**Hand-over after the visit to the parts painter**

They spray plastic and metal parts by hand in solvent-laden booths and can't keep painters. They want a floor-standing six-axis painting robot. We expect to sell 300 a year.

**Work**
- Applicator of 13 kg, centre of mass within 100 mm of the tool flange's centre.
- Flange reach 2.3 m from the robot's vertical axis; swing 100° each way.
- Tool must tilt 120° away from the arm's line.
- Main joints 90°/s, each wrist joint 300°/s. Return to a taught point within 1 mm.
- The last 250 mm, held straight, enters openings: at most 230 mm thick.
- Four paint hoses, a bundle 25 mm across, go to the applicator. They mustn't hang outside near wet work.

**Fits**
- Plinths of 650 x 800 mm with four M20 studs, 476 mm apart across and 503 mm along, the rear pair 80 mm from the back edge. The feet stay on the plinth.
- The fork-lift takes 750 kg.
- Applicator foot: 100 mm centring spigot, 3 mm deep; ten M5 screws and two pins, 6 and 5 mm, on a 116 mm circle.
- Their 14-valve colour changer rides on the arm: foot 260 x 76 mm, four M6 at 240 x 60 mm. Changer and applicator together need 20 switched air lines.

**Surroundings**
- Booth is zone 1 to IEC 60079, up to 40 °C, with paint mist and solvent wash-down. Static must drain away.
- Housings with electrics IP66, the rest IP54.
- 400 V three-phase and clean compressed air are on site. The control cabinet stands outside the booth.
- Two shifts. Grease in the main joints must be changeable without opening a housing.
- Robots may stand unpowered for a year and must still know their position.

**Money**
The arm, without cabinet and applicator, should cost us under €30,000 to build.

**Design reasoning**

**1. Loads and link lengths**

I choose 1,050 mm from shoulder to elbow and 1,520 mm from elbow to flange, with the shoulder 885 mm up. Axis 3 stops 10° short of a straight arm, so reach is √(1.05² + 1.52² + 2·1.05·1.52·cos 10°) = 2.56 m.

I estimate the links at 136 kg (lower arm with its drive, centred 0.64 m out), 75 kg (upper arm, 1.45 m) and 17 kg (wrist, 2.42 m). All are to be weighed.
- Axis 2, arm level: (13·2.66 + 17·2.42 + 75·1.45 + 136·0.64)·9.81 = 2,660 Nm.
- Axis 3: (13·1.62 + 17·1.37 + 75·0.40)·9.81 = 730 Nm.
- The same masses, taken as points, give about 405 kg m². At 100°/s that is ½·405·1.745², or about 615 J, for an end stop.

**2. Keeping sparks from solvent: purged castings**

Flameproof motors would each need a heavy case, and boards and sockets would need more. Instead, foot, turret, lower arm and rear housing form one room, fed with clean air at 25 mbar. Ordinary servo motors stand inside. The castings are therefore hollow, and every cover has a gasket or O-ring. The purge unit keeps all power off until the air has been changed five times, except for its own intrinsically safe sensors and the board's battery, whose circuit has yet to be assessed for zone 1. The forearm and wrist hold no electrics and are only sealed.

**3. A motor at the elbow, not a linkage**

A parallel linkage would bring motor 3 down to the turret. That saves 11·9.81·0.93 = 100 Nm of 2,660, and costs rods and joints that collect paint. The motor stays in the lower arm.

**4. Main joints**

Each has a hollow cycloidal reducer behind a 96:21 spur stage. The hollow centre lets the cables pass on the axis.
- Axes 1 and 2: ratio 35.61·96/21 = 163, with a 17.5 Nm motor. At 85 % it gives 2,420 Nm rated; axis 2 may peak at 5,500 Nm, axis 1 at 3,000 Nm. Lifting at full stretch asks 2,660/(163·0.85) = 19.2 Nm of the motor. That is above its rating, so it is for seconds only.
- Axis 3: ratio 168, with a 7 Nm motor. It gives 1,000 Nm rated and 1,800 Nm peak, against 730 Nm.
- 100°/s needs about 2,700 and 2,800 rpm.

Axis 1 lifts nothing and could do with a smaller motor. Sharing reducer, motor and gears with axis 2 serves the cost aim.

Eighteen M16 screws carry the lower arm. Even at 60 kN each, friction holds 18·60·0.15·0.108 = 17.5 kNm, three times the peak.

**5. A wrist that hoses pass through**

A single oblique joint needs a 60° lean to tilt the tool by 120°. Cut through a 162 mm neck, it would be 162/cos 60° = 324 mm across. Two joints share the work: at 35° each they tilt 4·35 = 140°, and the rims are 162/cos 35° = 198 mm. So the wrist is three wedges, with bevel rings that keep the two oblique joints in step.

Motors in the wrist lose too: a 67 mm bore between two 80 mm motors is already 227 mm before any wall. Three 0.75 kW motors with 8:1 gearheads sit near the elbow instead. Their shafts drive three nested ring gears.
- Axis 4: ratio 46; 2.4·46.2·0.85 = 94 Nm rated. The applicator asks at most 13·9.81·0.313 = 40 Nm.
- Axis 5: ratio 53; 109 Nm rated. Both oblique joints lift the tool together, so up to 40·2·sin 35° = 46 Nm.
- Axis 6: ratio 30; limited to 50 Nm, against 13·9.81·0.1 = 13 Nm.

A conductive bellows of 60 mm bore keeps hoses off the gears. The hoses enter by a cast duct in the forearm, 34 mm wide at its mouth.

Grinding the teeth after hardening would be the accurate way, but the price decides against it. The wrist's spur meshes have 0.14 mm of play, and bevel pairs are shimmed to 0.12 mm. Ring 4's mesh alone gives at most 0.14·313/78 = 0.56 mm at the applicator's centre of mass. If all joints together pass 1 mm, the wrist's teeth must be ground after all and set closer.

**6. Stopping 615 J**

The large polyurethane pad is 54 x 28 x 40 mm, or 60 cm³. At about 11 J/cm³ it takes 665 J, at an estimated 70 kN. It is mitred so that its whole face is struck. The lower arm's forward stop has no pad: there, cast lugs meet directly, aluminium on iron, which is a weak spot.

The padded stops miss the whole energy too. While a pad gives 20 mm, 0.24 m from axis 2, the motor can add 5,500·0.02/0.24 = 460 J and the arm's weight about 200 J. With the 615 J that makes 1,275 J, almost twice what the pad takes. On axis 1 it is 615 + 3,000·0.02/0.23 = 875 J. The links' own inertia, the turret's and the rotors' share come on top. Before release the large pads must grow in face as well as length, since a longer pad alone also lengthens the motor's push, and the lugs with them; the forward stop must get one too, at 10° of travel or more. Their size, the force on lugs, screws and main bearings, and the travel that remains have to be worked out, and the stops then tested. The model still has the smaller pads and lugs, and no pad at the forward stop. Two limiters under the turret give 115° of swing each way; much beyond that the hose guide would meet the foot.

**7. Materials and processes at 300 a year**

- Foot and turret: ductile iron, cored sand castings. The 750 kg limit leaves room for iron here.
- Lower arm, rear housing, forearm and wedges: A356 aluminium, sand-cast, aged to T6, then machined. In iron, each 10 kg would become 26 kg on an axis already at its rating.
- Permanent moulds would need costly tools for few pieces. Sand needs pads with machining stock, and cores that can be supported and cleaned out.
- Flat covers, brackets and bolt rings: laser-cut sheet. The turret cover and long cover are domed, so they are cast.
- Gears: 42CrMo4, turned, then hobbed (spurs) or milled (bevels), and hardened at the teeth. The pinion shafts are case-hardened 16MnCr5, because needles run on them.

**8. Bought parts**

Reducers, servo motors with brake and resolver, gearheads, thin-section bearings, seals, bellows, sockets, air valves, colour changer and conduit.

**9. Cables and hoses**

- One harness climbs through all three main joints in tubes of 62 mm bore. Clamps on both sides of each joint leave it free to twist between.
- A board in the turret counts resolver turns. Its 17 Ah cell lasts 17/0.00055 = 31,000 h without power.
- An island of 22 pilot valves sits behind a plate on the lower arm.
- Paint and air hoses, fitted for each job and not in the model, run outside in 80 mm conduit as far as the upper arm. The controller must keep the wrist out of the space round the turret's hose guide: with the lower arm 65° forward and the upper arm hanging 22° back from plumb, the two would touch, and no stop prevents it. That limit is still to be set and tried out.
- A bonding wire crosses axes 1 to 3; conductive seals drain the wrist.

**10. Order of assembly**

1. Anchor the foot; fit reducer 1 and the swing stop.
2. Lower the turret with its limiters; fit motor 1.
3. Fit reducer 2, motor 2, board and battery, then the lower arm.
4. Fit reducer 3, motor 3 and the rear housing.
5. Fit the wrist motors on their bulkhead, the forearm, then the three shafts. Set each pinion clear of its bearing before clamping its coupling, since the warm aluminium forearm grows more than the steel shaft.
6. Build and shim the wrist on a bench; screw it on.
7. Draw in the harness, close the covers, fit valves and conduits. Only then test the purge, since the valve box shuts a window in its plate.

**11. Service**

Each main joint has grease ports outside. The covers over hub, elbow and hatch open on the screws and motors. The bellows goes in from the tool side.

**12. Check against the brief**

- 13 kg payload: met on static torque, 2,660 of 5,500 Nm peak; axis 2 lifts above its motor's rating at full stretch, so its motor's root-mean-square torque over a painting cycle must be worked out and its heating is to be tested. Above 17.5 Nm it needs a larger motor.
- Reach 2.3 m: met, 2.56 m. Swing 100°: met, 115°, of which the larger pads must leave 100°.
- Tilt 120°: met, 140°.
- Speeds: met, 100°/s for main joints and 350°/s for the slowest wrist joint, each moved alone. Shafts 5 and 6 also turn with axis 4, so combined moves may be slower.
- Return within 1 mm: open. The play of all joints has to be added up, then the return is to be tested; wrist play is the weak spot.
- 230 mm thickness: met, about 205 mm.
- Hose bundle 25 mm: met, 34 mm mouth and 60 mm wrist bore. The hoses lie inside the arm for the last 450 mm.
- Plinth, studs: met, feet 556 x 717 mm, from 35 mm behind the rear studs to 179 mm ahead of the front ones, which is 762 mm along the plinth's 800. Applicator foot: met, recess 100 x 3 mm, ten M5 and pins of 6 and 5 mm on 116 mm.
- 750 kg: met. The design mass is 590 kg; my link estimates, with 153 kg for the foot and 260 kg for the turret, add up to 641 kg.
- Colour changer: met, foot 260 x 76 mm, four M6 at 240 x 60 mm. 20 air lines: met, 22.
- 400 V supply: met, all six motors are 400 V types.
- Zone 1, static, IP66 and IP54: to be tested.
- Solvent wash-down: not shown. FKM seals swell in ketones and esters, so the buyer must name the solvents; these may call for another seal material.
- 40 °C and two shifts: to be tested, motor heat above all. Gear and bearing life is still to be calculated.
- Grease from outside: met, two plugged ports at each main joint.
- A year unpowered: met by calculation, 3.5 years.
- €30,000: not costed. Shared drives, sand castings, laser-cut covers and unground teeth serve it. Castings, machining and bought parts need pricing before release.

design.py (build123d, millimetres) builds the pieces and their assembly, and ends with product, the parts list, where each made piece names the folder of its shop programs. Its other words: bodies: what moves as one, the first standing still; joins: how the copies of a body hold; joints: a tree, each at 0 in the pose drawn; couples: gears, screws, belts and cables; cables: drawn only; order: each copy with the way it comes from, and how far; show: about six seconds of the product at work; stands: false if it is held, hung or bolted down; mounted: what a wall, door or bench holds; bends: pressed aside as the other moves; yearly: how many are made in a year; spec: the ratings, loads, sizes and flows of such a product; drives: what moves each axis; tools: tool points with their payload. Part 1 of 5:

FILE: design.py
"""Six-axis painting robot with a hollow three-wedge wrist."""

import functools
import math
from collections import namedtuple

from build123d import *
from build123d.topology import SkipClean


# ---------------------------------------------------------------- Axes
# Each link has its own frame: X forward, Y to the robot's left, Z up.
SWING, LEAN, DROOP = 27, 19, 20
SHOULDER_Z = 885
LOWER_LENGTH = 1050
ARM_Y = -40  # the upper arm's centre line
WRIST_X = 1307  # where axes 4 and 5 meet
OBLIQUE = 35  # lean of the two middle wrist joints
OBLIQUE_LENGTH = 79.5
TOOL_LENGTH = 82.5
PAYLOAD = 13  # kg

# ---------------------------------------------------------------- Screws (ISO 4762; holes to ISO 273 medium)
# Screws in the drives are class 12.9. All but the earth screws go in with medium threadlocker, which also seals the threads that pass through a wall.
PITCH = {3: 0.5, 4: 0.7, 5: 0.8, 6: 1, 8: 1.25, 10: 1.5, 12: 1.75, 16: 2}
CLEAR = {3: 3.4, 4: 4.5, 5: 5.5, 6: 6.6, 8: 9, 10: 11, 12: 13.5, 16: 17.5}
HEAD = {3: 5.5, 4: 7, 5: 8.5, 6: 10, 8: 13, 10: 16, 12: 18, 16: 24}
SEAT = {3: 6, 4: 8, 5: 10, 6: 11, 8: 15, 10: 18, 12: 20, 16: 26}
LEAD = 0.5  # lead-in chamfer of seats and spigots
BREAK = 0.4  # cut edges that a hand meets are chamfered so much, or tumbled; it is drawn on the bent hose brackets only
TIGHT = 0.048  # on the radius of a turned sleeve that is pressed in


# ---------------------------------------------------------------- Features
def sin(degrees):
    return math.sin(math.radians(degrees))


def cos(degrees):
    return math.cos(math.radians(degrees))


def frame(origin, z, x):
    return Plane(origin, x_dir=x, z_dir=z).location


HERE = Location()
OVER = Rot(180, 0, 0)
SIDE = frame((0, 0, 0), (0, -1, 0), (1, 0, 0))  # sketches in X and Z, grows toward -Y
FRONT = frame((0, 0, 0), (1, 0, 0), (0, 1, 0))  # sketches in Y and Z, grows toward +X


def up(z):
    return Pos(0, 0, z)


def polar(r, angle):
    return r * cos(angle), r * sin(angle)


def spots(points, z=0, at=HERE, flip=False):
    """Seats of screws; their Z points from the work toward the head."""
    return [at * Pos(x, y, z) * (OVER if flip else HERE) for x, y in points]


def circle(r, count, start=0):
    return [polar(r, start + 360 * k / count) for k in range(count)]


def corners(x, y, *setback):
    return [(sx * x, sy * y, *setback) for sx, sy in ((1, 1), (-1, 1), (-1, -1), (1, -1))]


def mirrored(half):
    """An outline from its half at positive first coordinates."""
    return [*half, *[(-p[0], *p[1:]) for p in reversed(half)]]


def outline(points):
    """A closed wire through (x, y); a third number rounds that corner, starting so far before it, or chamfers it if negative."""
    ends = []
    for before, here, after in zip([points[-1], *points], points, [*points[1:], points[0]]):
        p, back = Vector(*here[:2]), here[2] if len(here) > 2 else 0
        a, b = ((Vector(*q[:2]) - p).normalized() for q in (before, after))
        ends.append((p + a * abs(back), -a, p + b * abs(back), back))
    edges = []
    for (start, heading, end, back), following in zip(ends, [*ends[1:], ends[0]]):
        if back:
            edges.append(Edge.make_tangent_arc(start, heading, end) if back > 0 else Edge.make_line(start, end))
        if (following[0] - end).length > 1e-6:
            edges.append(Edge.make_line(end, following[0]))
    return Wire(edges)


def inset(points, by):
    """The outline, counter-clockwise, moved inward."""
    moved = []
    for before, here, after in zip([points[-1], *points], points, [*points[1:], points[0]]):
        p = Vector(*here[:2])
        a, b = (Vector(0, 0, 1).cross(v.normalized()) for v in (p - Vector(*before[:2]), Vector(*after[:2]) - p))
        q = p + (a + b) * (by / (1 + a.dot(b)))
        moved.append((q.X, q.Y, *here[2:]))
    return moved


def slab(shape, z0, z1, at=HERE):
    wire = shape if isinstance(shape, Wire) else outline(shape)
    return Solid.extrude(Face(wire), (0, 0, z1 - z0)).moved(at * up(z0))


def rod(r, z0, z1, at=HERE):
    return Solid.make_cylinder(r, abs(z1 - z0)).moved(at * up(min(z0, z1)))


def turned(profile, at=HERE):
    """Revolves a closed profile of (radius, z) about Z."""
    return Solid.revolve(Face(outline(profile)).moved(SIDE), 360, Axis.Z).moved(at)


def hoop(r0, r1, z0, z1):
    return [(r0, z0), (r1, z0), (r1, z1), (r0, z1)]


def block(x0, x1, y0, y1, z0, z1, edge=0, at=HERE):
    box = Solid.make_box(x1 - x0, y1 - y0, z1 - z0).moved(at * Pos(x0, y0, z0))
    return box.fillet(edge, box.edges()) if edge else box


def eased(solid, radius):
    """Rounds all sharp edges of a solid."""
    sharp = []
    for edge in solid.edges():
        faces = [f for f in solid.faces() if any(edge.is_same(e) for e in f.edges())]
        if len(faces) == 2 and faces[0].normal_at(edge @ 0.5).dot(faces[1].normal_at(edge @ 0.5)) < 0.98:
            sharp.append(edge)
    return solid.fillet(radius, sharp)


def blended(a, b, radius, where=lambda edge: True):
    """Two solids as one, with a fillet where they meet."""
    both = a.fuse(b)
    return both.fillet(radius, [edge for edge in new_edges(a, b, combined=both) if where(edge)])


def lofted(sections, at=HERE, ruled=True):
    """A solid through (z, outline) sections."""
    return Solid.make_loft([(s if isinstance(s, Wire) else outline(s)).moved(up(z)) for z, s in sections], ruled).moved(at)


def round_wire(r, x=0, y=0):
    return Wire.make_circle(r).moved(Pos(x, y))


def sector(r0, r1, a0, a1):
    arc = lambda r, a, b: Edge.make_three_point_arc(polar(r, a), polar(r, (a + b) / 2), polar(r, b))
    return Wire([arc(r1, a0, a1), Edge.make_line(polar(r1, a1), polar(r0, a1)), arc(r0, a1, a0), Edge.make_line(polar(r0, a0), polar(r1, a0))])


def teardrop(r, tail, distance):
    """A circle about the origin, joined to a smaller one below it."""
    a = math.degrees(math.asin((r - tail) / distance))
    big, small = Vector(*polar(r, -a)), Vector(*polar(tail, -a)) - Vector(0, distance)
    left = lambda p: Vector(-p.X, p.Y)
    return Wire([Edge.make_three_point_arc(big, (0, r), left(big)), Edge.make_line(left(big), left(small)),
                 Edge.make_three_point_arc(left(small), (0, -distance - tail), small), Edge.make_line(small, big)])


def faceted(facets, radius, wall=0):
    """A convex body behind (point, outward normal) facets, with rounded edges; with a wall, the room inside it."""
    solid = block(-900, 900, -900, 900, -900, 1500)
    for point, normal in facets:
        n = Vector(normal).normalized()
        solid = solid.split(Plane(Vector(point) - n * radius, z_dir=n), Keep.BOTTOM)
    faces = solid.offset_3d(None, radius - wall, kind=Kind.ARC).faces()
    return Solid(Shell(faces.sort_by(Axis((0, 0, 0), (1, 7, 49)))))  # in a fixed order, so that blends come out the same each time


Hole = namedtuple("Hole", "at d depth kind")  # drill, ream, thread (through), tap (blind), mark (blind), port (for grease), seat or sink (for a head)


def holes(places, d, depth, kind="drill", below=0):
    return [Hole(p * up(-below), d, depth, kind) for p in places]


def cleared(places, m, grip, sunk=0):
    """Clearance holes under screw heads, with a counterbore so deep above them."""
    return holes(places, CLEAR[m], grip) + (holes(places, SEAT[m], sunk, "seat") if sunk else [])


def tapped(places, m, grip, depth):
    return holes(places, m, depth, "tap", grip)


def threaded(places, m, grip, depth):
    return holes(places, m, depth, "thread", grip)


COLLAR_RIM, COLLAR_T, COLLAR_SEAT = 1.5, 1.8, 2  # a diamond pin's collar lies in a counterbore, shut in by the piece that it locates


def dowel_seats(places, d, depth):
    """Reamed holes for a round dowel and a diamond pin."""
    return holes(places, d, depth, "ream") + holes(places[1:], d + 2 * COLLAR_RIM + 1, COLLAR_SEAT, "seat", COLLAR_SEAT)


def radial(r, angle, z, at=HERE):
    """A seat on a round face, with its Z outward."""
    return at * Rot(0, 0, angle) * frame((r, 0, z), (1, 0, 0), (0, 1, 0))


def marks(*places, depth=3):
    """Each joint has one on either link. They line up at its zero, where they take the two pins of a setting gauge."""
    return holes(places, 3, depth, "mark")


PORT, PORT_PITCH, PORT_THREAD = 10, 1, 12  # a grease port is M10 x 1, and its plug lies flush


def grease_port(r, angle, z, inner, at=HERE):
    """A way for grease, from a round face straight in to the radius "inner"."""
    return holes([radial(r, angle, z, at)], PORT, r - inner, "port")


def posts(places, length=60, r=9):
    """Cast bosses behind blind holes; they are cut from a room."""
    return [rod(r, -length, 0, p) for p in places]


def drill(table):
    """Cuts a table of holes from the piece that is being built."""
    for kinds in (("seat", "sink"), ("drill", "ream", "thread", "tap", "mark", "port")):
        tools = []
        for at, d, depth, kind in (h for h in table if h.kind in kinds):
            if kind == "seat":
                tools.append(rod(d / 2, 0, depth + 1, at))
            elif kind == "sink":
                tools.append(turned([(0, -d / 2), (d / 2 + 1, 1), (0, 1)], at))
            elif kind == "tap":
                core, end = (d - PITCH[d]) / 2, -depth - 2 * PITCH[d]
                tools.append(turned([(0, 0.5), (0, end), (core, end), (core, -depth), (d / 2, -depth), (d / 2, 0.5)], at))
            elif kind == "port":
                core = (d - PORT_PITCH) / 2
                tools.append(turned([(0, 3), (0, -depth), (core, -depth), (core, -PORT_THREAD), (d / 2, -PORT_THREAD), (d / 2, 3)], at))
            else:
                tools.append(rod(d / 2, 0.5, -depth - 0.5, at))
        if tools:
            add(tools, mode=Mode.SUBTRACT)


def cut(*solids):
    for solid in solids:
        add(solid, mode=Mode.SUBTRACT)


def join(*solids):
    for solid in solids:
        add(solid)


def lathed(profile, table=()):
    """A turned piece with its holes."""
    with BuildPart() as piece:
        with BuildSketch(Plane.XZ):
            add(Face(outline(profile)))
        revolve(axis=Axis.Z)
        drill(table)
    return piece.part


CORD, GROOVE_WIDTH, GROOVE_DEPTH = 3, 4, 2.3  # O-rings of flat faces


def groove(path, at):
    """An O-ring's groove along a closed wire."""
    outer, inner = (path.offset_2d(side * GROOVE_WIDTH / 2) for side in (1, -1))
    return Solid.extrude(Face(outer, [inner]), (0, 0, GROOVE_DEPTH + 1)).moved(at * up(-GROOVE_DEPTH))


def ring_path(bore):
    """The middle of the groove for a round O-ring, which lies against its outer wall."""
    return round_wire(bore / 2 + CORD - GROOVE_WIDTH / 2)


def o_ring(bore):
    with BuildPart() as ring:
        Torus((bore + CORD) / 2, CORD / 2)
    return ring.part


Plate = namedtuple("Plate", "shape thickness holes windows bends broken", defaults=((), (), (), 0))  # bends: (x, angle), lines along Y; broken: chamfer of the outline's edges


def bend_zones(plate):
    """For each bend: where it starts and ends in the flat, its angle, and where the flat before and behind it lies."""
    t, place, zones = plate.thickness, HERE, []
    for x, angle in plate.bends:
        length = math.radians(abs(angle)) * (BEND_RADIUS + BEND_K) * t
        pivot = Pos(x - length / 2, 0, (BEND_RADIUS + 1) * t if angle > 0 else -BEND_RADIUS * t)
        after = place * pivot * Rot(0, -angle, 0) * pivot.inverse() * Pos(-length, 0, 0)
        zones.append((x - length / 2, x + length / 2, angle, place, pivot, after))
        place = after
    return zones


def leg(plate, number):
    """Where the flat lies behind so many bends."""
    return bend_zones(plate)[number - 1][5]


def sheet(plate):
    """A piece cut from sheet, with its holes and windows, then bent."""
    with BuildPart() as flat:
        with BuildSketch():
            add(Face(plate.shape if isinstance(plate.shape, Wire) else outline(plate.shape)))
        extrude(amount=plate.thickness, dir=(0, 0, 1))
        if plate.broken:
            chamfer(flat.faces().filter_by(Plane.XY).edges(), plate.broken)
        cut(*[slab(w, -1, plate.thickness + 1) for w in plate.windows])
        drill(plate.holes)
    if not plate.bends:
        return flat.part
    strip = lambda x0, x1: flat.part & block(x0, x1, -999, 999, -1, 99)
    with BuildPart() as bent:
        start = -999
        for x0, x1, angle, place, pivot, after in bend_zones(plate):
            straight = strip(start, x0)
            end = straight.faces().filter_by(Plane.YZ).sort_by(Axis.X)[-1]
            join(straight.moved(place), Solid.revolve(end, abs(angle), Axis(pivot.position, (0, -angle, 0))).moved(place))
            start = x1
        add(strip(start, 999).moved(after))
    return bent.part


BEND_RADIUS, BEND_K = 2.25, 0.43  # inside radius and neutral line, in thicknesses

# ---------------------------------------------------------------- Teeth
PRESSURE_ANGLE = 20
# The teeth are not finished after hardening. Their backlash takes up what that leaves, 0.05 a wheel, and the run-out of seats and pilots.
MAIN_BACKLASH, WRIST_BACKLASH = 0.08, 0.07  # taken off each wheel's teeth, ahead of a reducer and behind a gearhead
Spur = namedtuple("Spur", "module teeth z0 z1 backlash", defaults=(WRIST_BACKLASH,))


def involute(base, r):
    angle = math.acos(min(1, base / r))
    return math.tan(angle) - angle


def tip(gear):
    return gear.module * (gear.teeth / 2 + 1)


def spur_gaps(gear):
    """The tooth spaces of a hobbed wheel; the first lies on +X."""
    m, pitch = gear.module, gear.module * gear.teeth / 2
    base, root = pitch * cos(PRESSURE_ANGLE), pitch - 1.25 * m
    half = lambda r: (math.pi * m / 4 + gear.backlash / 2) / pitch + involute(base, r) - involute(base, pitch)
    foot, top = max(root + 0.45 * m, base), pitch + 1.25 * m
    flank = [(root, 0.16 * m / root), (root + 0.11 * m, half(foot) - 0.12 * m / root), (foot, half(foot)), (pitch + 0.1 * m, half(pitch + 0.1 * m)), (top, half(top))]
    left, right = ([Vector(r * math.cos(a), side * r * math.sin(a)) for r, a in flank] for side in (1, -1))
    arcs = [Edge.make_three_point_arc(*side[k:k + 3]) for side in (left, right) for k in (0, 2)]
    gap = Wire([*arcs, Edge.make_line(left[0], right[0]), Edge.make_line(left[-1], right[-1])])
    return [slab(gap, gear.z0 - 0.2, gear.z1 + 0.2, Rot(0, 0, 360 * k / gear.teeth)) for k in range(gear.teeth)]


def spur_wheel(profile, gear, table=()):
    with BuildPart() as wheel, SkipClean():
        add(lathed(profile, table).cut(*spur_gaps(gear)), clean=False)
    return wheel.part


def meshing(wheel, pinion, angle):
    """Where a pinion stands beside a wheel, with its teeth in mesh."""
    distance = wheel.module * (wheel.teeth + pinion.teeth) / 2
    return Pos(*polar(distance, angle)) * Rot(0, 0, angle + 180 + (180 + angle * wheel.teeth) / pinion.teeth)


# Straight bevel rings with stub teeth. The ring lies below its apex; a concave one has its teeth inside the cone.
# Each pair is set with shims to twice the backlash of one ring.
Bevel = namedtuple("Bevel", "teeth cone apex face concave phase runout runin", defaults=(2,))
BEVEL_MODULE, BEVEL_ADDENDUM, BEVEL_DEDENDUM, BEVEL_BACKLASH = 2.5, 0.8, 1.05, 0.06
BEVEL_ROOT = 1  # the roots are cut to this radius, and drawn without it


def cone_distance(gear):
    return BEVEL_MODULE * gear.teeth / 2 / sin(gear.cone)


def on_cone(gear, height, inward=0):
    """(radius, z) so many modules above the pitch cone, at the heel or so far inward from it."""
    length, h = cone_distance(gear), height * BEVEL_MODULE * (-1 if gear.concave else 1)
    share = 1 - inward / length
    return share * (length * sin(gear.cone) + h * cos(gear.cone)), gear.apex + share * (h * sin(gear.cone) - length * cos(gear.cone))


def heel(gear):
    return on_cone(gear, BEVEL_ADDENDUM)


def toe(gear):
    return on_cone(gear, BEVEL_ADDENDUM, gear.face)


def toe_cone(gear, r):
    """Where the ring's inner cone comes down to that radius."""
    return r, toe(gear)[1] - (toe(gear)[0] - r) * sin(gear.cone) / cos(gear.cone)


def bevel_section(gear):
    """Corners of a tooth space at the heel, about +X."""
    m, way = BEVEL_MODULE, -1 if gear.concave else 1
    pitch = m * gear.teeth / 2 / cos(gear.cone)
    base, flank = pitch * cos(PRESSURE_ANGLE), []
    for height in (-BEVEL_DEDENDUM, -0.7, -0.35, 0, 0.45, BEVEL_ADDENDUM + 0.2):
        r = pitch + way * height * m
        angle = (math.pi * m / 4 + BEVEL_BACKLASH / 2) / pitch + way * (involute(base, r) - involute(base, pitch))
        x, z = on_cone(gear, way * (r * math.cos(angle) - pitch) / m)
        flank.append(Vector(x, r * math.sin(angle), z))
    return [*[Vector(p.X, -p.Y, p.Z) for p in reversed(flank)], *flank]


def bevel_span(gear):
    """From where to where the spaces run, in cone distances."""
    return 1 - (gear.face + gear.runin) / cone_distance(gear), 1 + gear.runout / cone_distance(gear)


def bevel_wheel(profile, gear, table=()):
    apex = Vector(0, 0, gear.apex)
    inner, outer = ([apex + (p - apex) * share for p in bevel_section(gear)] for share in bevel_span(gear))
    sides = [[inner[k - 1], inner[k], outer[k], outer[k - 1]] for k in range(len(inner))]
    gap = Solid(Shell([Face(Wire.make_polygon(points)) for points in (inner, outer, *sides)]))
    with BuildPart() as wheel, SkipClean():
        add(lathed(profile, table).cut(*[gap.moved(Rot(0, 0, 360 * (k + gear.phase) / gear.teeth)) for k in range(gear.teeth)]), clean=False)
    return wheel.part


# ---------------------------------------------------------------- Frames of the links
FOOT = Rot(0, 0, -90)
TURRET = Rot(0, 0, SWING - 90)
LOWER = TURRET * up(SHOULDER_Z) * Rot(0, -LEAN, 0)
UPPER = LOWER * up(LOWER_LENGTH) * Rot(0, LEAN + DROOP, 0)
ALONG = frame((0, ARM_Y, 0), (1, 0, 0), (0, 0, 1))  # in the upper arm: Z along it, X up, Y to its right
WRIST = UPPER * ALONG * up(WRIST_X)

# ---------------------------------------------------------------- Main drives: hollow cycloidal reducer, spur stage, servo motor
# A reducer stands with its case on z = 0 and its output toward +z. Its faces, like the motors' flanges, are bedded in flange sealant.
# Its cranks, discs, pins and main bearings are left out of its three solids
Reducer = namedtuple("Reducer", "case_r case_h body_r spigot_r output_r height ratio bolt_r bolt output_bolt_r output_bolt")
LARGE = Reducer(216, 91, 190, 190, 180, 98, 35.61, 205, 12, 108, 16)
SMALL = Reducer(184, 16, 119, 156, 105, 76, 36.75, 168, 10, 82, 12)
SPIGOT, PILOT = 5, 3  # depth of the case's spigot in its seat, and of the output in its recess
SLEEVE_R, SLEEVE_BORE, SLEEVE_PROUD = 54, 39, 6
MAIN_SEAL, SLEEVE_SEAL, SEAL_WALL = 9.5, 8, 6  # widths and radial depth of a reducer's lip seals
OUTPUT_BOLTS = 18  # their friction alone carries three times the peak torque
THROUGH_BOLTS = [polar(135, a) for a in range(32, 329, 37)]  # the first and the last flank the motor's bore
CASE_BOLTS = circle(LARGE.bolt_r, 16)
ELBOW_BOLTS = [polar(SMALL.bolt_r, a) for a in (20, *range(45, 316, 30), 340)]
LOWER_SEAL = 0.5  # reducer 1 stands over the foot's dry room, and has a second main seal at that end
SWING_SEAT, SHOULDER_SEAT, ELBOW_SEAT = 14, 60, 7  # height of the screw heads' seats on each case

# A gear case has its origin on the reducer's face, Z toward the motor and X toward the motor's axis.
WHEEL, PINION = Spur(2, 96, 4, 24, MAIN_BACKLASH), Spur(2, 21, 2, 26, MAIN_BACKLASH)
MOTOR_OFFSET = WHEEL.module * (WHEEL.teeth + PINION.teeth) / 2
CHAMBER_R, CHAMBER_DEPTH, GEAR_WALL, MOTOR_SEAT = 105, 30, 44, 48
MOTOR_PILOT, MOTOR_SHAFT, KEY_WIDTH, KEY_TOP = 55, 11, 6, 13.5  # flange 145 with pilot 110 and shaft 22; key DIN 6885 6 x 6
AT_MOTOR = Pos(MOTOR_OFFSET, 0, MOTOR_SEAT)
Motor = namedtuple("Motor", "square corner length bolt_r bolt flange pilot")
BIG_MOTOR = Motor(138, 93, 250, 72.5, 8, 12, MOTOR_PILOT)
ELBOW_MOTOR = Motor(130, 81, 192, 72.5, 8, 12, MOTOR_PILOT)
WRIST_MOTOR = Motor(80, 52, 124, 45, 6, 8, 0)
TUBE_R, TUBE_BORE, TUBE_END = 35, 31, -110
WHEEL_WEB = 17
WHEEL_SCREWS = spots(circle(46, 6), WHEEL_WEB)
TUBE_SEAL = hoop(TUBE_R - 0.7, SLEEVE_BORE + 0.1, WHEEL_WEB - 6, WHEEL_WEB - 1)  # keeps the grease in the gear case; it runs on the tube's hardened and ground land
# Grease is changed from outside: it goes in by a port in the gear case, through the discs, and out by a port at the far end of the reducer's case.
DRAINS = {SWING_SEAT: grease_port(LARGE.case_r, -56.25, 22, LARGE.output_r), SHOULDER_SEAT: grease_port(197, 236.25, 67, LARGE.output_r), ELBOW_SEAT: grease_port(SMALL.case_r, 32.5, 8, 112)}

WHEEL_PROFILE = [(SLEEVE_BORE, SLEEVE_PROUD), (SLEEVE_R, SLEEVE_PROUD), (SLEEVE_R, WHEEL.z0 + LEAD), (SLEEVE_R + LEAD, WHEEL.z0), (tip(WHEEL), WHEEL.z0), (tip(WHEEL), WHEEL.z1), (64, WHEEL.z1), (57, WHEEL_WEB), (SLEEVE_BORE + LEAD, WHEEL_WEB), (SLEEVE_BORE, WHEEL_WEB - LEAD)]
WHEEL_HOLES = cleared(WHEEL_SCREWS, 6, WHEEL_WEB - SLEEVE_PROUD)
PINION_BORE = MOTOR_SHAFT - 0.015  # shrunk on to the keyed shaft
PINION_PROFILE = [(PINION_BORE, PINION.z0), (tip(PINION) - LEAD, PINION.z0), (tip(PINION), PINION.z0 + LEAD), (tip(PINION), PINION.z1), (PINION_BORE + LEAD, PINION.z1), (PINION_BORE, PINION.z1 - LEAD)]
KEYWAY_TOP = KEY_TOP + 0.3
TUBE_PROFILE = [(TUBE_BORE + 1, TUBE_END), (TUBE_R - 1, TUBE_END), (TUBE_R - LEAD, TUBE_END + 2), (TUBE_R - LEAD, SLEEVE_PROUD), (TUBE_R, SLEEVE_PROUD + LEAD), (TUBE_R, CHAMBER_DEPTH - 3), (TUBE_R + 4, CHAMBER_DEPTH - 3), (TUBE_R + 4, CHAMBER_DEPTH), (TUBE_R + TIGHT, CHAMBER_DEPTH),
                (TUBE_R + TIGHT, GEAR_WALL - 1), (TUBE_R - LEAD, GEAR_WALL), (TUBE_BORE + 1, GEAR_WALL), (TUBE_BORE, GEAR_WALL - 1), (TUBE_BORE, TUBE_END + 1)]


def motor_screws(motor):
    return spots(circle(motor.bolt_r, 4, 45), motor.flange)


def gear_case_holes(motor, case):
    places = [case * AT_MOTOR * p for p in motor_screws(motor)]
    return tapped([places[0], places[3]], motor.bolt, motor.flange, 19) + threaded(places[1:3], motor.bolt, motor.flange, MOTOR_SEAT - CHAMBER_DEPTH)


def motor_pad(motor, case):
    return rod(motor.corner + 3, 10 - MOTOR_SEAT, 0, case * AT_MOTOR)


def gear_chamber(case):
    """Room for wheel and pinion, the motor's pilot bore and the cable tube's seat."""
    return [rod(CHAMBER_R, -10, CHAMBER_DEPTH, case), rod(MOTOR_PILOT, -MOTOR_SEAT - 10, 1, case * AT_MOTOR), rod(TUBE_R, 0, MOTOR_SEAT + 1, case)]


def make_centre_wheel():
    return spur_wheel(WHEEL_PROFILE, WHEEL, WHEEL_HOLES)


def make_motor_pinion():
    with BuildPart() as pinion:
        add(spur_wheel(PINION_PROFILE, PINION))
        cut(block(0, KEYWAY_TOP, -KEY_WIDTH / 2, KEY_WIDTH / 2, 0, PINION.z1 + 1))
    return pinion.part


# The harness is clamped on both sides of each joint, and twists freely between; a bell-mouthed guard covers each end of a cable tube.
# In each clamp a split grommet grips every cable in a way of its own size: A to F motors 1 to 6, G purge air, H and J signals, K and L earth, R3 to R6 resolvers.
CABLE_WAYS = {"A": (8, 13, 13), "B": (-7, 14, 13), "C": (-16, 1, 10), "D": (-3, 2, 8), "E": (7, 0, 8), "F": (-8, -7, 8), "G": (2, -9, 8), "H": (17, 3, 9), "J": (-17, -9, 6),
              "K": (-17, 10, 4), "L": (-13, -15, 4), "R3": (-6, -17, 6), "R4": (3, -18, 6), "R5": (11, -15, 6), "R6": (15, -7, 6)}  # place and diameter
GRIP_R, GRIP_LENGTH, GRIP_HALF, GRIP_AXIS, GRIP_SEAT = 24, 30, 43, 33, 48  # a clamp to DIN 3015-1, group 6, lies on z = 0 with its bore along X
GRIP_POINTS = [(0, -GRIP_AXIS), (0, GRIP_AXIS)]
GROMMET = Plate(round_wire(GRIP_R + 0.5), GRIP_LENGTH, [h for u, v, d in CABLE_WAYS.values() for h in holes(spots([(u, v)], GRIP_LENGTH), d, GRIP_LENGTH)])
GUARD_PROFILE = [(TUBE_BORE - 2.5, -8), (TUBE_BORE + 0.4, -8), (TUBE_BORE + 0.4, 0), (TUBE_R - 1, 0), (TUBE_R - 1, 4), (TUBE_BORE - 2.5, 4, 5)]


def grip_holes(*places):
    return tapped([p for at in places for p in spots(GRIP_POINTS, at=at)], 6, 0, 14)


def make_cable_grommet():
    return sheet(GROMMET)


def make_tube_guard():
    return lathed(GUARD_PROFILE)


def pipe_clamp(r, half, axis, seat):
    # Its two halves are drawn closed, as one piece
    with BuildPart() as clamp:
        add(slab(mirrored([(half, 0, 2), (half, 2 * axis, 4)]), -GRIP_LENGTH / 2, GRIP_LENGTH / 2, FRONT))
        cut(rod(r, -GRIP_LENGTH, GRIP_LENGTH, up(axis) * FRONT))
        drill(cleared(spots([(0, 10 - half), (0, half - 10)], seat), 6, seat, 2 * axis - seat))
    return clamp.part


def make_grease_plug():
    with BuildPart() as plug:
        add(turned([(0, -12), (4.5, -12), (5, -11.5), (5, 0), (7, 0), (7, 3), (0, 3)]))
        cut(slab(circle(2.9, 6), -2, 4))
    return plug.part


def make_cable_tube():
    return lathed(TUBE_PROFILE)


def case_screws(seat):
    return spots(ELBOW_BOLTS if seat == ELBOW_SEAT else CASE_BOLTS, seat)


def case_top(size):
    return size.height - PILOT - 4


def reducer_case(size, seat, flank):
    """flank: its outside, from the flange up to the top. The seal lies flush with the top, clear of the cast link."""
    top, bore = case_top(size), size.output_r + 0.1
    with BuildPart() as case:
        add(turned([(bore, 0), (size.spigot_r - 6, 0), (size.spigot_r - 6, 1 - SPIGOT), (size.spigot_r - 1, 1 - SPIGOT), (size.spigot_r - 0.03, 2 - SPIGOT), (size.spigot_r - 0.03, 0), (size.case_r, 0), *flank, (size.body_r, top),
                    (bore + SEAL_WALL, top), (bore + SEAL_WALL, top - MAIN_SEAL), (bore, top - MAIN_SEAL), (bore, top - 16), (bore + 5, top - 16), (bore + 5, 16), (bore, 16)]))
        add([rod(SEAT[size.bolt] / 2 + 0.5, -seat, 0, p) for p in case_screws(seat)])
        add([rod(SEAT[size.bolt] / 2 + 2 * (size is LARGE), 0, top, p) for p in case_screws(seat)], mode=Mode.SUBTRACT)
        drill(cleared(case_screws(seat), size.bolt, seat) + DRAINS[seat])
    return case.part


def make_swing_case():
    with BuildPart() as case:
        add(reducer_case(LARGE, SWING_SEAT, [(LARGE.case_r, case_top(LARGE) - 14)]))
        with PolarLocations(LARGE.bolt_r, len(CASE_BOLTS)):
            add(block(0, 20, -12, 12, SWING_SEAT, LARGE.height), mode=Mode.SUBTRACT)
        cut(rod(LARGE.output_r + 0.1 + SEAL_WALL, -SPIGOT, LOWER_SEAL + MAIN_SEAL))
        for angle in SWING_BLOCK.screws:
            add(block(LARGE.case_r - 1, SWING_BLOCK.r + SWING_BLOCK.depth, -16, 16, -STOP_BOSS, 0, at=SWING_STOP * Rot(0, 0, angle)))
        drill(SWING_CASE_HOLES)
    return case.part


def make_shoulder_case():
    return reducer_case(LARGE, SHOULDER_SEAT, [(LARGE.case_r, 26), (LARGE.body_r + 5, SHOULDER_SEAT + 14), (LARGE.body_r + 2, case_top(LARGE))])


def make_elbow_case():
    with BuildPart() as case:
        add(reducer_case(SMALL, ELBOW_SEAT, [(SMALL.case_r, SMALL.case_h), (SMALL.body_r, SMALL.case_h)]))
        floor = DRAINS[ELBOW_SEAT][0].at * up(2.5 - DRAINS[ELBOW_SEAT][0].depth)  # the arm housing covers the case's far end, so a gallery leads there
        cut(rod(2, -44, 0, floor * SIDE), rod(1.5, -8, 0, floor * Pos(0, 41, 0)))
    return case.part


def output_bolts(size):
    return circle(size.output_bolt_r, OUTPUT_BOLTS, 180 / OUTPUT_BOLTS)


def output_holes(size):
    return tapped(spots(output_bolts(size), size.height), size.output_bolt, 0, 28)


def reducer_output(size):
    r, top, bore = size.output_r - 0.08, size.height, SLEEVE_R + 0.1
    with BuildPart() as carrier:
        add(turned([(bore, 0.5), (r, 0.5), (r, 16.1), (r + 5, 16.1), (r + 5, top - 23.1), (r, top - 23.1), (r, top - LEAD), (r - LEAD, top), (bore, top), (bore, top - 20), (bore + 4, top - 20), (bore + 4, 20), (bore, 20)]))
        cut(rod(bore + SEAL_WALL, 0, LOWER_SEAL + SLEEVE_SEAL), rod(bore + SEAL_WALL, top - SLEEVE_SEAL, top))
        drill(output_holes(size) + (cleared(spots(THROUGH_BOLTS, top), 16, top) if size is LARGE else []))
    return carrier.part


def sleeve_holes(size):
    ends = spots(circle(46, 6), size.height + SLEEVE_PROUD) + spots(circle(46, 6), -SLEEVE_PROUD, flip=True)
    return tapped(ends, 6, 0, 12)


def reducer_input(size):
    r, top = SLEEVE_R - 0.02, size.height
    return lathed([(SLEEVE_BORE, -SLEEVE_PROUD), (r, -SLEEVE_PROUD), (r, 20.1), (r + 4, 20.1), (r + 4, top - 20.1), (r, top - 20.1), (r, top + SLEEVE_PROUD), (SLEEVE_BORE, top + SLEEVE_PROUD)], sleeve_holes(size))


def lip_seal(r, width):
    """Its lip is drawn as it is before fitting."""
    return lathed(hoop(r - 0.9, r + 0.1 + SEAL_WALL, 0, width))


def octagon(half, corner):
    flat = corner * math.sqrt(2) - half
    return [(half, -flat), (half, flat), (flat, half), (-flat, half), (-half, flat), (-half, -flat), (-flat, -half), (flat, -half)]


# A motor has its flange on z = 0 and its shaft toward -z: stator frame, winding, rotor, brake and resolver.
def motor_stations(motor):
    return motor.length * 0.62, motor.length * 0.82, motor.square * 0.36, motor.square * 0.075


def motor_frame(motor):
    stack, _, bore, shaft = motor_stations(motor)
    with BuildPart() as housing:
        add(slab(octagon(motor.square / 2, motor.corner - 2) if motor.pilot == 0 else Wire.make_circle(motor.corner), 0, motor.flange))
        add(slab(corners(motor.square / 2, motor.square / 2), 0, motor.flange), mode=Mode.INTERSECT)
        add(slab(octagon(motor.square / 2 - 2, motor.bolt_r - motor.bolt - 2), motor.flange, stack))
        if motor.pilot:
            add(turned([(0, 0), (0, -3), (motor.pilot - LEAD, -3), (motor.pilot - 0.02, LEAD - 3), (motor.pilot - 0.02, 0)]))
        cut(rod(bore, motor.flange + 2, stack - 6), rod(shaft + 1.05, -4, stack))
        drill(cleared(motor_screws(motor), motor.bolt, motor.flange))
    return housing.part


def motor_winding(motor):
    stack, _, bore, _ = motor_stations(motor)
    return lathed(hoop(bore * 0.62, bore, motor.flange + 2, stack - 6))


def motor_rotor(motor):
    stack, brake, bore, shaft = motor_stations(motor)
    shaft, drum, end = shaft + 1, bore * 0.6, PINION.z1 - MOTOR_SEAT
    nose = [(0, PINION.z0 - MOTOR_SEAT), (MOTOR_SHAFT - LEAD, PINION.z0 - MOTOR_SEAT), (MOTOR_SHAFT, PINION.z0 - MOTOR_SEAT + LEAD), (MOTOR_SHAFT, end), (shaft + 2, end), (shaft + 2, -3.1), (shaft, -3.1)] if motor.pilot else [(0, -18), (shaft, -18)]
    with BuildPart() as rotor:
        add(turned([*nose, (shaft, motor.flange + 2.1), (drum, motor.flange + 2.1), (drum, stack - 6.1), (shaft, stack - 6.1), (shaft, stack + 2), (bore - 4, stack + 2), (bore - 4, stack + 5), (shaft, stack + 5), (shaft, motor.length - 8), (0, motor.length - 8)]))
        if motor.pilot:
            add(block(0, KEY_TOP, -KEY_WIDTH / 2, KEY_WIDTH / 2, end - 22, end - 2))
    return rotor.part


def motor_brake(motor):
    stack, brake, bore, shaft = motor_stations(motor)
    with BuildPart() as magnet:
        add(slab(octagon(motor.square / 2 - 2, motor.bolt_r - motor.bolt - 2), stack, brake))
        cut(rod(bore - 2, stack, stack + 5.2), rod(shaft + 2, stack, brake))
    return magnet.part


def motor_socket(motor, side):
    """The mouth of a motor's keyed socket on its end cap: -1 power and brake, 1 resolver."""
    if motor is ELBOW_MOTOR:  # the cover lies close behind it, so its sockets point down the arm
        return frame((motor.square / 2 - 8, side * motor.square * 0.12, motor.length - 19), (1, 0, 0), (0, 1, 0))
    return Pos(-motor.square * 0.1, side * motor.square * 0.15, motor.length)


def motor_resolver(motor):
    _, brake, bore, shaft = motor_stations(motor)
    with BuildPart() as cap:
        add(turned([(0, brake), (bore - 3, brake), (bore - 3, motor.length - 4, 4), (0, motor.length - 4)]))
        add([rod(motor.square * 0.085, -30 if motor is ELBOW_MOTOR else -5, 0, motor_socket(motor, side)) for side in (-1, 1)])
        cut(rod(shaft + 1.5, brake, motor.length - 7))
    return cap.part


# ---------------------------------------------------------------- Foot
FOOT_TOP, HEAD_R, FOOT_WALL = 455, 218, 9
HEEL, TOE, LEG_FRONT, LEG_BACK, BEAM_Z = -490, 227, -215, -400, 264
FOOT_HALF, LEG_INNER, LEG_EDGE, PAD_HEIGHT, BOLT_SEAT = 278, 157, 16, 56, 30
UNDER_SLOPE, REAR_SLOPE = 17, 30
UNDERSIDE = frame((10, 0, 326), (sin(UNDER_SLOPE), 0, -cos(UNDER_SLOPE)), (cos(UNDER_SLOPE), 0, sin(UNDER_SLOPE)))
REAR = frame((-366, 0, 411), (-sin(REAR_SLOPE), 0, cos(REAR_SLOPE)), (0, 1, 0))
FACING = 3  # height of a machined pad
BEAM_SIDE = [(LEG_FRONT, BEAM_Z), (LEG_FRONT, FOOT_TOP - FACING), (-290, FOOT_TOP - FACING), (-446, 362, 8), (LEG_BACK, 284)]
LEG_SIDE = [(HEEL, 0), (TOE, 0), (TOE, 22, 14), (150, PAD_HEIGHT, 25), (LEG_FRONT, PAD_HEIGHT, 75), *BEAM_SIDE[1:-1], (*BEAM_SIDE[-1], 12), (LEG_BACK, BOLT_SEAT, 22), (HEEL, BOLT_SEAT, 5)]
FOOT_FRONT = [(FOOT_HALF, -10), (FOOT_HALF, PAD_HEIGHT, 40), (258, 432, 14), (200, FOOT_TOP + 2)]
HEAD_FLANK = [(-100, 0), (-100, 192), (-172, 186, 30), (LEG_FRONT - 12, 262), (LEG_FRONT - 12, 0)]
HEAD_THROAT = [(-100, 174), (-181, 167, 35), (LEG_FRONT - 20, 241)]  # the core follows the flank, 18 inside it
ANCHORS = spots([(x, side * 238) for x in (48, -455) for side in (1, -1)], BOLT_SEAT)
UNDER_R, UNDER_OPENING = 192, 166
UNDER_SCREWS = circle(180, 16, 11.25)
REAR_OUTLINE, REAR_OPENING = corners(195, 78, 18), corners(168, 52, 25)
REAR_SCREWS = [(x, y) for x in (-150, -50, 50, 150) for y in (-66, 66)] + [(-182, 0), (182, 0)]
GASKET_SHEET, GASKET, COVER = 1.5, 1.2, 4  # a gasket as cut and as squeezed
COVER_SPOT, COVER_SPOT_DEPTH = 14, 0.5  # spot faces under the screws of a cast cover
SWING_CASE = up(FOOT_TOP)
FOOT_BRACKET = frame((LEG_BACK, 0, 0), (-1, 0, 0), (0, 1, 0))  # on the back of the right leg
FOOT_BRACKET_SCREWS = [(-190, -125), (-235, -125)]
# Under the rear opening, cast bosses carry two earth screws on bare spot faces, the sockets' bracket and the harness's first clamp
BOSS_Z, EARTH_FACE = BEAM_Z + FOOT_WALL + 10, 22
EARTH, FOOT_BOND = (Pos(-362, y, BOSS_Z) for y in (-4, 24))
SOCKET_BRACKET_AT, SOCKET_BRACKET_SCREWS = frame((-322, -105, BOSS_Z), (0, 0, 1), (0, 1, 0)), [(12, 6), (12, 48)]
FOOT_BOSSES = [EARTH, FOOT_BOND, *spots(SOCKET_BRACKET_SCREWS, at=SOCKET_BRACKET_AT)]
FOOT_GRIP = REAR * Pos(60, 0, -128)
SWING_MARK = 90
FOOT_HOLES = (tapped([SWING_CASE * p for p in case_screws(SWING_SEAT)], 12, SWING_SEAT, 24) + holes(ANCHORS, 24, BOLT_SEAT)
              + tapped(spots(UNDER_SCREWS, at=UNDERSIDE), 6, 0, 12) + tapped(spots(REAR_SCREWS, at=REAR), 6, 0, 12) + threaded(spots(FOOT_BRACKET_SCREWS, at=FOOT_BRACKET), 8, 0, FOOT_WALL)
              + tapped(FOOT_BOSSES, 6, 0, 11) + grip_holes(FOOT_GRIP) + marks(radial(HEAD_R, SWING_MARK, FOOT_TOP - 12)))


@functools.cache
def foot_skin():
    with BuildPart() as head:
        join(rod(HEAD_R, BEAM_Z, FOOT_TOP), *[slab([(x, side * y, *r) for x, y, *r in HEAD_FLANK], BEAM_Z, FOOT_TOP - FACING) for side in (1, -1)])
        cut(rod(600, -FACING, 300, UNDERSIDE))
    with BuildPart() as foot:
        add(slab(LEG_SIDE, -FOOT_HALF - 1, FOOT_HALF + 1, SIDE))
        add(slab(mirrored(FOOT_FRONT), HEEL - 1, TOE + 1, FRONT), mode=Mode.INTERSECT)
        cut(slab(mirrored([(LEG_INNER, -10), (LEG_INNER, BEAM_Z, 22)]), HEEL - 1, TOE + 1, FRONT))
        uprights = foot.edges().filter_by(lambda e: abs(e.center().X - LEG_FRONT) < 0.01 and abs((e @ 0).Z - (e @ 1).Z) > 100)
        add(foot.part.fillet(LEG_EDGE, uprights), mode=Mode.REPLACE)
        cut(slab([(y, x, *r) for x, y, *r in mirrored([(LEG_INNER - 2, -150), (176, TOE - 4, 38), (225, TOE + 1), (225, TOE + 30)])], -1, 100))
        for side in (1, -1):
            cut(slab([(x, side * y, *r) for x, y, *r in [(14, 204, 30), (TOE, 214), (TOE, 300), (14, 300)]], BOLT_SEAT, 100))
            cut(slab([(x - 95, side * 222 + y, r) for x, y, r in corners(95, 38, 20)], -1, PAD_HEIGHT - 14))  # relief under the toe
        join(head.part, rod(UNDER_R, -20, 0, UNDERSIDE), slab(REAR_OUTLINE, -16, 0, REAR))
        add(block(HEAD_R - 12, HEAD_R + 5, -12, 38, 415, 446, 4))  # pad for the type plate
    return foot.part


@functools.cache
def foot_room():
    """Purged room in head, beam and legs."""
    wall, roof = FOOT_WALL, FOOT_TOP - 32
    with BuildPart() as room:
        join(rod(HEAD_R - wall, BEAM_Z, roof), slab([*HEAD_THROAT, *[(x, -y, *r) for x, y, *r in reversed(HEAD_THROAT)]], BEAM_Z + wall, roof))
        cut(rod(600, -20, 300, UNDERSIDE))
        add(slab([(LEG_FRONT - wall, BEAM_Z + wall, 10), (LEG_FRONT - wall, roof + 8, 10), (-290, roof + 8, 8), (-424, 354, 8), (LEG_BACK + wall, 292, 5), (LEG_BACK + wall, BEAM_Z + wall)], -244, 244, SIDE))
        for side in (1, -1):
            add(slab([(side * y, z, 10) for y, z in ((LEG_INNER + wall, 22), (FOOT_HALF - wall, 22), (255, BEAM_Z + 30), (LEG_INNER + wall, BEAM_Z + 30))], LEG_BACK + wall, LEG_FRONT - wall, FRONT))
        cut(*posts(FOOT_BOSSES, 12), *posts(spots(GRIP_POINTS, at=FOOT_GRIP)))
    return room.part


def make_foot():
    with BuildPart() as foot:
        add(foot_skin())
        cut(foot_room(), rod(LARGE.spigot_r, -40, 1, SWING_CASE), rod(UNDER_OPENING, -30, 1, UNDERSIDE), slab(REAR_OPENING, -30, 1, REAR))
        drill(FOOT_HOLES)
    return foot.part


def lid(shape, screws, thickness=COVER, windows=(), extra=()):
    return Plate(shape, thickness, cleared(spots(screws, thickness), 6, thickness) + list(extra), windows)


def spot_faced(screws, thickness):
    """The holes in a cast cover's flange, and the seats of the heads."""
    seats = spots(screws, thickness - COVER_SPOT_DEPTH)
    return cleared(seats, 6, thickness - COVER_SPOT_DEPTH), holes(seats, COVER_SPOT, COVER_SPOT_DEPTH, "seat")


def gasket(shape, opening, screws, m=6):
    return Plate(shape, GASKET_SHEET, cleared(spots(screws, GASKET_SHEET), m, GASKET_SHEET), [opening])


# The floor cables for power and signals enter by Ex glands, and plug into keyed sockets inside the purged room. Only the intrinsically safe purge sensors have their socket outside.
# Beside it stand the purge air inlet, its pressure switch and its relief valve: place, bore and body radius
INLETS = {"Power gland": ((-122, 0), 31.5, 37), "Signal gland": ((-58, 0), 12.5, 16), "Purge inlet": ((-18, 0), 8, 12), "Purge socket": ((40, 0), 8, 12), "Pressure switch": ((90, 0), 8, 16), "Purge outlet": ((140, 0), 8, 12)}
SOCKETS = {"Power socket": ((105, -24), 31.5, 37), "Signal socket": ((105, 42), 16, 22)}
SOCKET_SHEET, SOCKET_TAIL = 3, 24


def fitting_holes(table, thickness):
    return [h for place, bore, _ in table.values() for h in holes(spots([place], thickness), 2 * bore + 0.4, thickness)]


SOCKET_BRACKET = Plate([(0, -66, 6), (149, -66, 12), (149, 20, 6), (126, 66, 6), (0, 66, 6)], SOCKET_SHEET,
                       cleared(spots(SOCKET_BRACKET_SCREWS, SOCKET_SHEET), 6, SOCKET_SHEET) + fitting_holes(SOCKETS, SOCKET_SHEET), (), [(55, 90)])
UNDER_PLATE = lid(round_wire(UNDER_R - 2), UNDER_SCREWS)
UNDER_GASKET = gasket(round_wire(UNDER_R - 2), round_wire(UNDER_OPENING + 2), UNDER_SCREWS)
REAR_COVER = lid(REAR_OUTLINE, REAR_SCREWS, extra=fitting_holes(INLETS, COVER))
REAR_GASKET = gasket(REAR_OUTLINE, inset(REAR_OPENING, -2), REAR_SCREWS)


def make_underside_plate():
    return sheet(UNDER_PLATE)


def make_underside_gasket():
    return sheet(UNDER_GASKET)


def make_rear_cover():
    return sheet(REAR_COVER)


def make_rear_gasket():
    return sheet(REAR_GASKET)


def make_earth_lug():
    with BuildPart() as lug:
        join(rod(6, 0, 1), block(0, 12, -2.5, 2.5, 0, 1), rod(3, 10, 22, up(3) * FRONT))
        cut(rod(3.2, -1, 2))
    return lug.part


def make_socket_bracket():
    return sheet(SOCKET_BRACKET)

def panel_socket(bore, body):
    return lathed([(bore - 4, -SOCKET_TAIL), (bore, -SOCKET_TAIL), (bore, 0), (body, 0), (body, 6), (body - 4, 6), (body - 4, 30), (bore - 4, 30), (bore - 4, 10), (0, 10), (0, 6), (bore - 4, 6)])


def cable_gland(bore, body):
    # Its seal is drawn shut by the plug that it is shipped with
    way, top = round(bore * 0.7), body + 12
    with BuildPart() as gland:
        join(turned([(0, -15), (bore, -15), (bore, 0), (body, 0), (body, 2), (body - 2, 2), (body - 2, top, 6), (0, top)]), slab(circle(body + 3, 6), 2, 10), slab(circle(body + 1, 6), 16, top - 7))
        cut(rod(way, -16, 12), rod(way, top - 3, top))
    return gland.part


def panel_nut(bore, body):
    with BuildPart() as nut:
        add(slab(circle(body + 2, 6), -6, 0))
        cut(rod(bore, -7, 1))
    return nut.part


# ---------------------------------------------------------------- Stops: curved steel blocks and cast lugs, with a polyurethane pad on one end
Stop = namedtuple("Stop", "r half screws height depth")  # inner radius; angles of the ends and of the screws
Pad = namedtuple("Pad", "height depth mitre")
STOP_PAD, ELBOW_PAD, PAD_LENGTH, PAD_PLATE = Pad(54, 28, 5), Pad(44, 25, 6), 40, 5
STOP_GRIP, STOP_BOSS = 32, 20
SWING_BLOCK, ELBOW_BLOCK = Stop(LARGE.case_r + 1, 17.5, (-11, 11), STOP_PAD.height, STOP_PAD.depth + 1), Stop(187, 14.5, (-8, 8), ELBOW_PAD.height, ELBOW_PAD.depth + 1)
LIMITER = Stop(LARGE.case_r + 2, 10, (-6.5, 0, 6.5), STOP_PAD.height + 2, SWING_BLOCK.depth)  # its lower end is level with the swing stop's
SHOULDER_BACKSTOP, ELBOW_BACKSTOP = SWING_BLOCK._replace(r=LARGE.case_r + 10, half=8.5), ELBOW_BLOCK._replace(half=7.5)  # lugs on the lower arm
SWING_STOP_ANGLE = -4.5
SWING_STOP = Rot(0, 0, SWING_STOP_ANGLE) * up(39)  # on the case of reducer 1


def stop_screws(size, at=HERE):
    return spots([polar(size.r + size.depth / 2, angle) for angle in size.screws], STOP_GRIP, at)


SWING_CASE_HOLES = threaded(stop_screws(SWING_BLOCK, SWING_STOP), 12, STOP_GRIP, STOP_BOSS)


def stop_end(size):
    """The end that carries the pad: its origin is the inner lower corner, X points outward and Z away from the block."""
    return Rot(0, 0, -size.half) * Pos(size.r, 0) * SIDE


def plate_screws(size):
    return spots([(size.depth / 2, size.height * share) for share in (0.25, 0.75)], PAD_PLATE)


def pad_plate(size):
    return Plate([(0, 0), (size.depth, 0), (size.depth, size.height), (0, size.height)], PAD_PLATE, cleared(plate_screws(size), 4, PAD_PLATE) + holes(plate_screws(size), 9, 0, "sink"))


def plate_holes(size):
    return tapped([stop_end(size) * p for p in plate_screws(size)], 4, PAD_PLATE, 7)


def stop_holes(size):
    return cleared(stop_screws(size), 12, STOP_GRIP, size.height - STOP_GRIP)


def stop_block(size, table=()):
    with BuildPart() as stop:
        add(slab(sector(size.r, size.r + size.depth, -size.half, size.half), 0, size.height))
        drill([*stop_holes(size), *table])
    return stop.part


def pad_reach(pad, z):
    """Half a pad's length, so far from its inner face."""
    return PAD_LENGTH / 2 + (z - pad.depth / 2) * sin(pad.mitre) / cos(pad.mitre)


def mitred_pad(pad):
    with BuildPart() as buffer:
        add(slab(mirrored([(pad_reach(pad, z), z) for z in (0, pad.depth)]), -pad.height / 2, pad.height / 2, SIDE))
    return buffer.part


def pad_place(size, pad, plate=0):
    return Rot(0, 0, -size.half) * Pos(size.r + 0.5, -plate, pad.height / 2) * Rot(0, 0, -pad.mitre) * FRONT * Pos(-pad_reach(pad, 0), 0)


def make_swing_stop():
    return stop_block(SWING_BLOCK, plate_holes(SWING_BLOCK))


def make_swing_limiter():
    """Hangs under the turret's flange and meets the swing stop."""
    return stop_block(LIMITER)


def make_elbow_stop():
    return stop_block(ELBOW_BLOCK, plate_holes(ELBOW_BLOCK))


def make_swing_pad_plate():
    return sheet(pad_plate(SWING_BLOCK))


def make_elbow_pad_plate():
    return sheet(pad_plate(ELBOW_BLOCK))


def make_stop_pad():
    return mitred_pad(STOP_PAD)


def make_elbow_pad():
    return mitred_pad(ELBOW_PAD)


# ---------------------------------------------------------------- Turret
TURRET_BASE = FOOT_TOP + LARGE.height - PILOT
FLANGE_R, FLANGE_TOP, FLANGE_FRONT, FLANGE_RIGHT = 254, 585, 248, -210
BELLY_Z, EAVES_Z, TURRET_SIDE, TURRET_WALL, TURRET_EDGE = 634, 950, -108, 8, 36
SHOULDER_Y, SHOULDER_RING_R = -125, 222
SWING_MOTOR_ANGLE, SHOULDER_MOTOR_ANGLE = 65, 24
SWING_GEARS = up(FOOT_TOP + LARGE.height) * Rot(0, 0, SWING_MOTOR_ANGLE)
SHOULDER_GEARS = frame((0, SHOULDER_Y, SHOULDER_Z), (0, 1, 0), (-cos(SHOULDER_MOTOR_ANGLE), 0, sin(SHOULDER_MOTOR_ANGLE)))
SHOULDER_CASE = Pos(0, SHOULDER_Y, SHOULDER_Z) * SIDE
SEAM_LEAN = 31
SEAM = frame((0, 153, SHOULDER_Z), (0, cos(SEAM_LEAN), sin(SEAM_LEAN)), (-1, 0, 0))  # Y runs up the slanted seam
HALF_FACETS = [((0, TURRET_SIDE, 0), (0.09, -1, 0)), ((0, 0, BELLY_Z - 4), (0.02, 0, -1)), ((288, TURRET_SIDE, EAVES_Z), (1, -0.17, 0)), ((326, 115, EAVES_Z), (1, 0.34, 0)),
               ((288, TURRET_SIDE, EAVES_Z), (1, -0.17, 0.56)), ((232, TURRET_SIDE, 1046), (0.42, -0.03, 1))]
TURRET_FACETS = [(Vector(s * p[0], *p[1:]), Vector(s * n[0], *n[1:])) for p, n in HALF_FACETS for s in (1, -1)] + [((0, 0, 1126), (0, 0, 1)), ((0, 400, 0), (0, 1, 0))]
SEAM_OUTLINE = mirrored([(265, -295, 50), (331, 72, 30), (268, 194, 30), (55, 290, 30)])
SEAM_OPENING = inset(SEAM_OUTLINE, 30)
SEAM_SCREWS = [p[:2] for p in mirrored([(70, -282), (200, -282), (267, -210), (287, -100), (307, 10), (292, 118), (175, 221), (70, 269)])]
BOARD_LIFT = 8  # of its posts, above the shoulder's ring
BOARD = frame((110, SHOULDER_Y + MOTOR_SEAT + BOARD_LIFT, 975), (0, 1, 0), (-1, 0, 0))
BOARD_SIZE, BOARD_THICKNESS = (150, 100), 2
BOARD_SCREWS = corners(BOARD_SIZE[0] / 2 - 5, BOARD_SIZE[1] / 2 - 5)
TURRET_BOND = SHOULDER_GEARS * AT_MOTOR * Pos(0, -81)  # on the bare, milled seat of motor 2, beside its flange
TURRET_GRIP = frame((-66, -58, 750), (0, 1, 0), (0, 0, 1))
# The battery, a D cell to IEC 60086 in a sleeve of 35, lies in a clamp to DIN 3015-1, group 5, on the shoulder's ring
CELL_R, CELL_LENGTH, CELL_HALF, CELL_AXIS, CELL_SEAT = 17.5, 64, 36, 29, 40
CELL_CLAMP = SHOULDER_CASE * Rot(0, 0, -11.25) * Pos(204, 0, -MOTOR_SEAT) * OVER
CELL_SCREWS = spots([(0, 10 - CELL_HALF), (0, CELL_HALF - 10)], CELL_SEAT)
SWING_FILL = grease_port(FLANGE_R, SWING_MOTOR_ANGLE, TURRET_BASE + 18, MOTOR_OFFSET + MOTOR_PILOT - 3)  # both open into a motor's pilot bore
SHOULDER_FILL = grease_port(SHOULDER_RING_R + 9, 146.25, -27, MOTOR_OFFSET + MOTOR_PILOT - 10, SHOULDER_CASE)
FLANGE_HOLES = spots([*[polar(236, a) for a in range(-18, 37, 18)], (-75, -198), (75, -198)], TURRET_BASE, flip=True)  # for accessories
HANGER = frame((FLANGE_FRONT, 13, 566), (1, 0, 0), (0, 0, -1))  # X runs down the drop arm
HANGER_SCREWS = [(0, -31), (0, 31)]
SWING_BOLTS = spots(THROUGH_BOLTS, 0.5 - LARGE.height, SWING_GEARS, flip=True)
LUG_R = (LARGE.case_r + 4, 260)
LUG_END, SHOULDER_MARK = -228, 184  # where the turret's lug ends; the marks of axis 2 lie so far round from the top
LIFTING_PADS, LIFTING_TOP = [(35, 60, -48, -2), (-60, -35, -48, -2)], 1148
RING_FEED = (-35, 35, -190, SHOULDER_Y + MOTOR_SEAT)  # a cast post feeds the shoulder's ring from the base flange
DRAIN_PAD, DRAIN_FACE = (222, 262, -38, 14), BELLY_Z - 16
SWING_TOUCH, PLATE_ANGLE = 115.3, math.degrees(PAD_PLATE / SWING_BLOCK.r)  # each way, a pad is met so far round
LIMITER_REACH = SWING_TOUCH + SWING_BLOCK.half + 2 * STOP_PAD.mitre + LIMITER.half
LIMITERS = [Rot(0, 0, SWING_STOP_ANGLE + a) * up(TURRET_BASE) * OVER for a in (LIMITER_REACH, -LIMITER_REACH - PLATE_ANGLE)]
BARE_LIMITER = stop_screws(LIMITER._replace(screws=(-3.5, 3.5)), Rot(0, 0, 175) * up(TURRET_BASE) * OVER)  # for the one short limiter of a robot without hose guide
TURRET_HOLES = (tapped(SWING_BOLTS, 16, LARGE.height - 0.5, 26) + tapped([SHOULDER_CASE * p for p in case_screws(SHOULDER_SEAT)], 12, SHOULDER_SEAT, 23) + tapped(spots(SEAM_SCREWS, at=SEAM), 6, 0, 13)
                + gear_case_holes(BIG_MOTOR, SWING_GEARS) + gear_case_holes(BIG_MOTOR, SHOULDER_GEARS) + tapped(spots(BOARD_SCREWS, at=BOARD), 3, 0, 8) + tapped(spots(HANGER_SCREWS, at=HANGER), 8, 0, 14)
                + threaded([p for at in LIMITERS for p in stop_screws(LIMITER, at)] + BARE_LIMITER, 12, STOP_GRIP, FLANGE_TOP - TURRET_BASE) + tapped([TURRET_BOND], 6, 0, 11) + holes(FLANGE_HOLES, 8, FLANGE_TOP - TURRET_BASE + 5)
                + grip_holes(TURRET_GRIP) + tapped([CELL_CLAMP * p for p in CELL_SCREWS], 6, CELL_SEAT, 12) + SWING_FILL + SHOULDER_FILL
                + marks(radial(FLANGE_R, SWING_MARK, TURRET_BASE + 12), Pos(0, LUG_END, SHOULDER_Z) * Rot(0, SHOULDER_MARK, 0) * up(LUG_R[0] + 8) * SIDE))


@functools.cache
def turret_skin():
    with BuildPart() as turret:
        add(blended(faceted(TURRET_FACETS, TURRET_EDGE), turned([(0, TURRET_BASE), (FLANGE_R, TURRET_BASE), (FLANGE_R, FLANGE_TOP, -3), (200, FLANGE_TOP, 18), (186, 655, -6), (0, 662)]), 8))
        cut(rod(700, -10, 500, SEAM))
        add(slab(SEAM_OUTLINE, -18, 0, SEAM))
        cut(block(FLANGE_FRONT, 300, -99, 99, 500, 600), block(-200, 200, -300, FLANGE_RIGHT, 500, 600))
        cut(rod(LUG_R[1] + 3, 38, 150, SHOULDER_CASE))  # way of the lower arm's stop
        add(rod(BIG_MOTOR.corner + 16, -20, 50, SWING_GEARS * AT_MOTOR))
        add(turned([(0, 0), (SHOULDER_RING_R, 0), (SHOULDER_RING_R, -13, -4), (SHOULDER_RING_R + 9, -19, -3), (SHOULDER_RING_R + 11, -44), (0, -44)], SHOULDER_CASE))
        add(block(-22, 22, LUG_END, SHOULDER_Y + 5, SHOULDER_Z - LUG_R[1], SHOULDER_Z - LUG_R[0], 4))  # stop of axis 2
        add(block(-18, 18, FLANGE_RIGHT + 2, -160, FLANGE_TOP - 8, SHOULDER_Z - LUG_R[1] + 8, 3))  # it stands on the flange
        join(*[block(*pad, 1095, LIFTING_TOP, 3) for pad in LIFTING_PADS], block(-60, 60, -100, -60, 1100, 1136, 3))
        add(block(*DRAIN_PAD, DRAIN_FACE, BELLY_Z + 3, 3))
    return turret.part
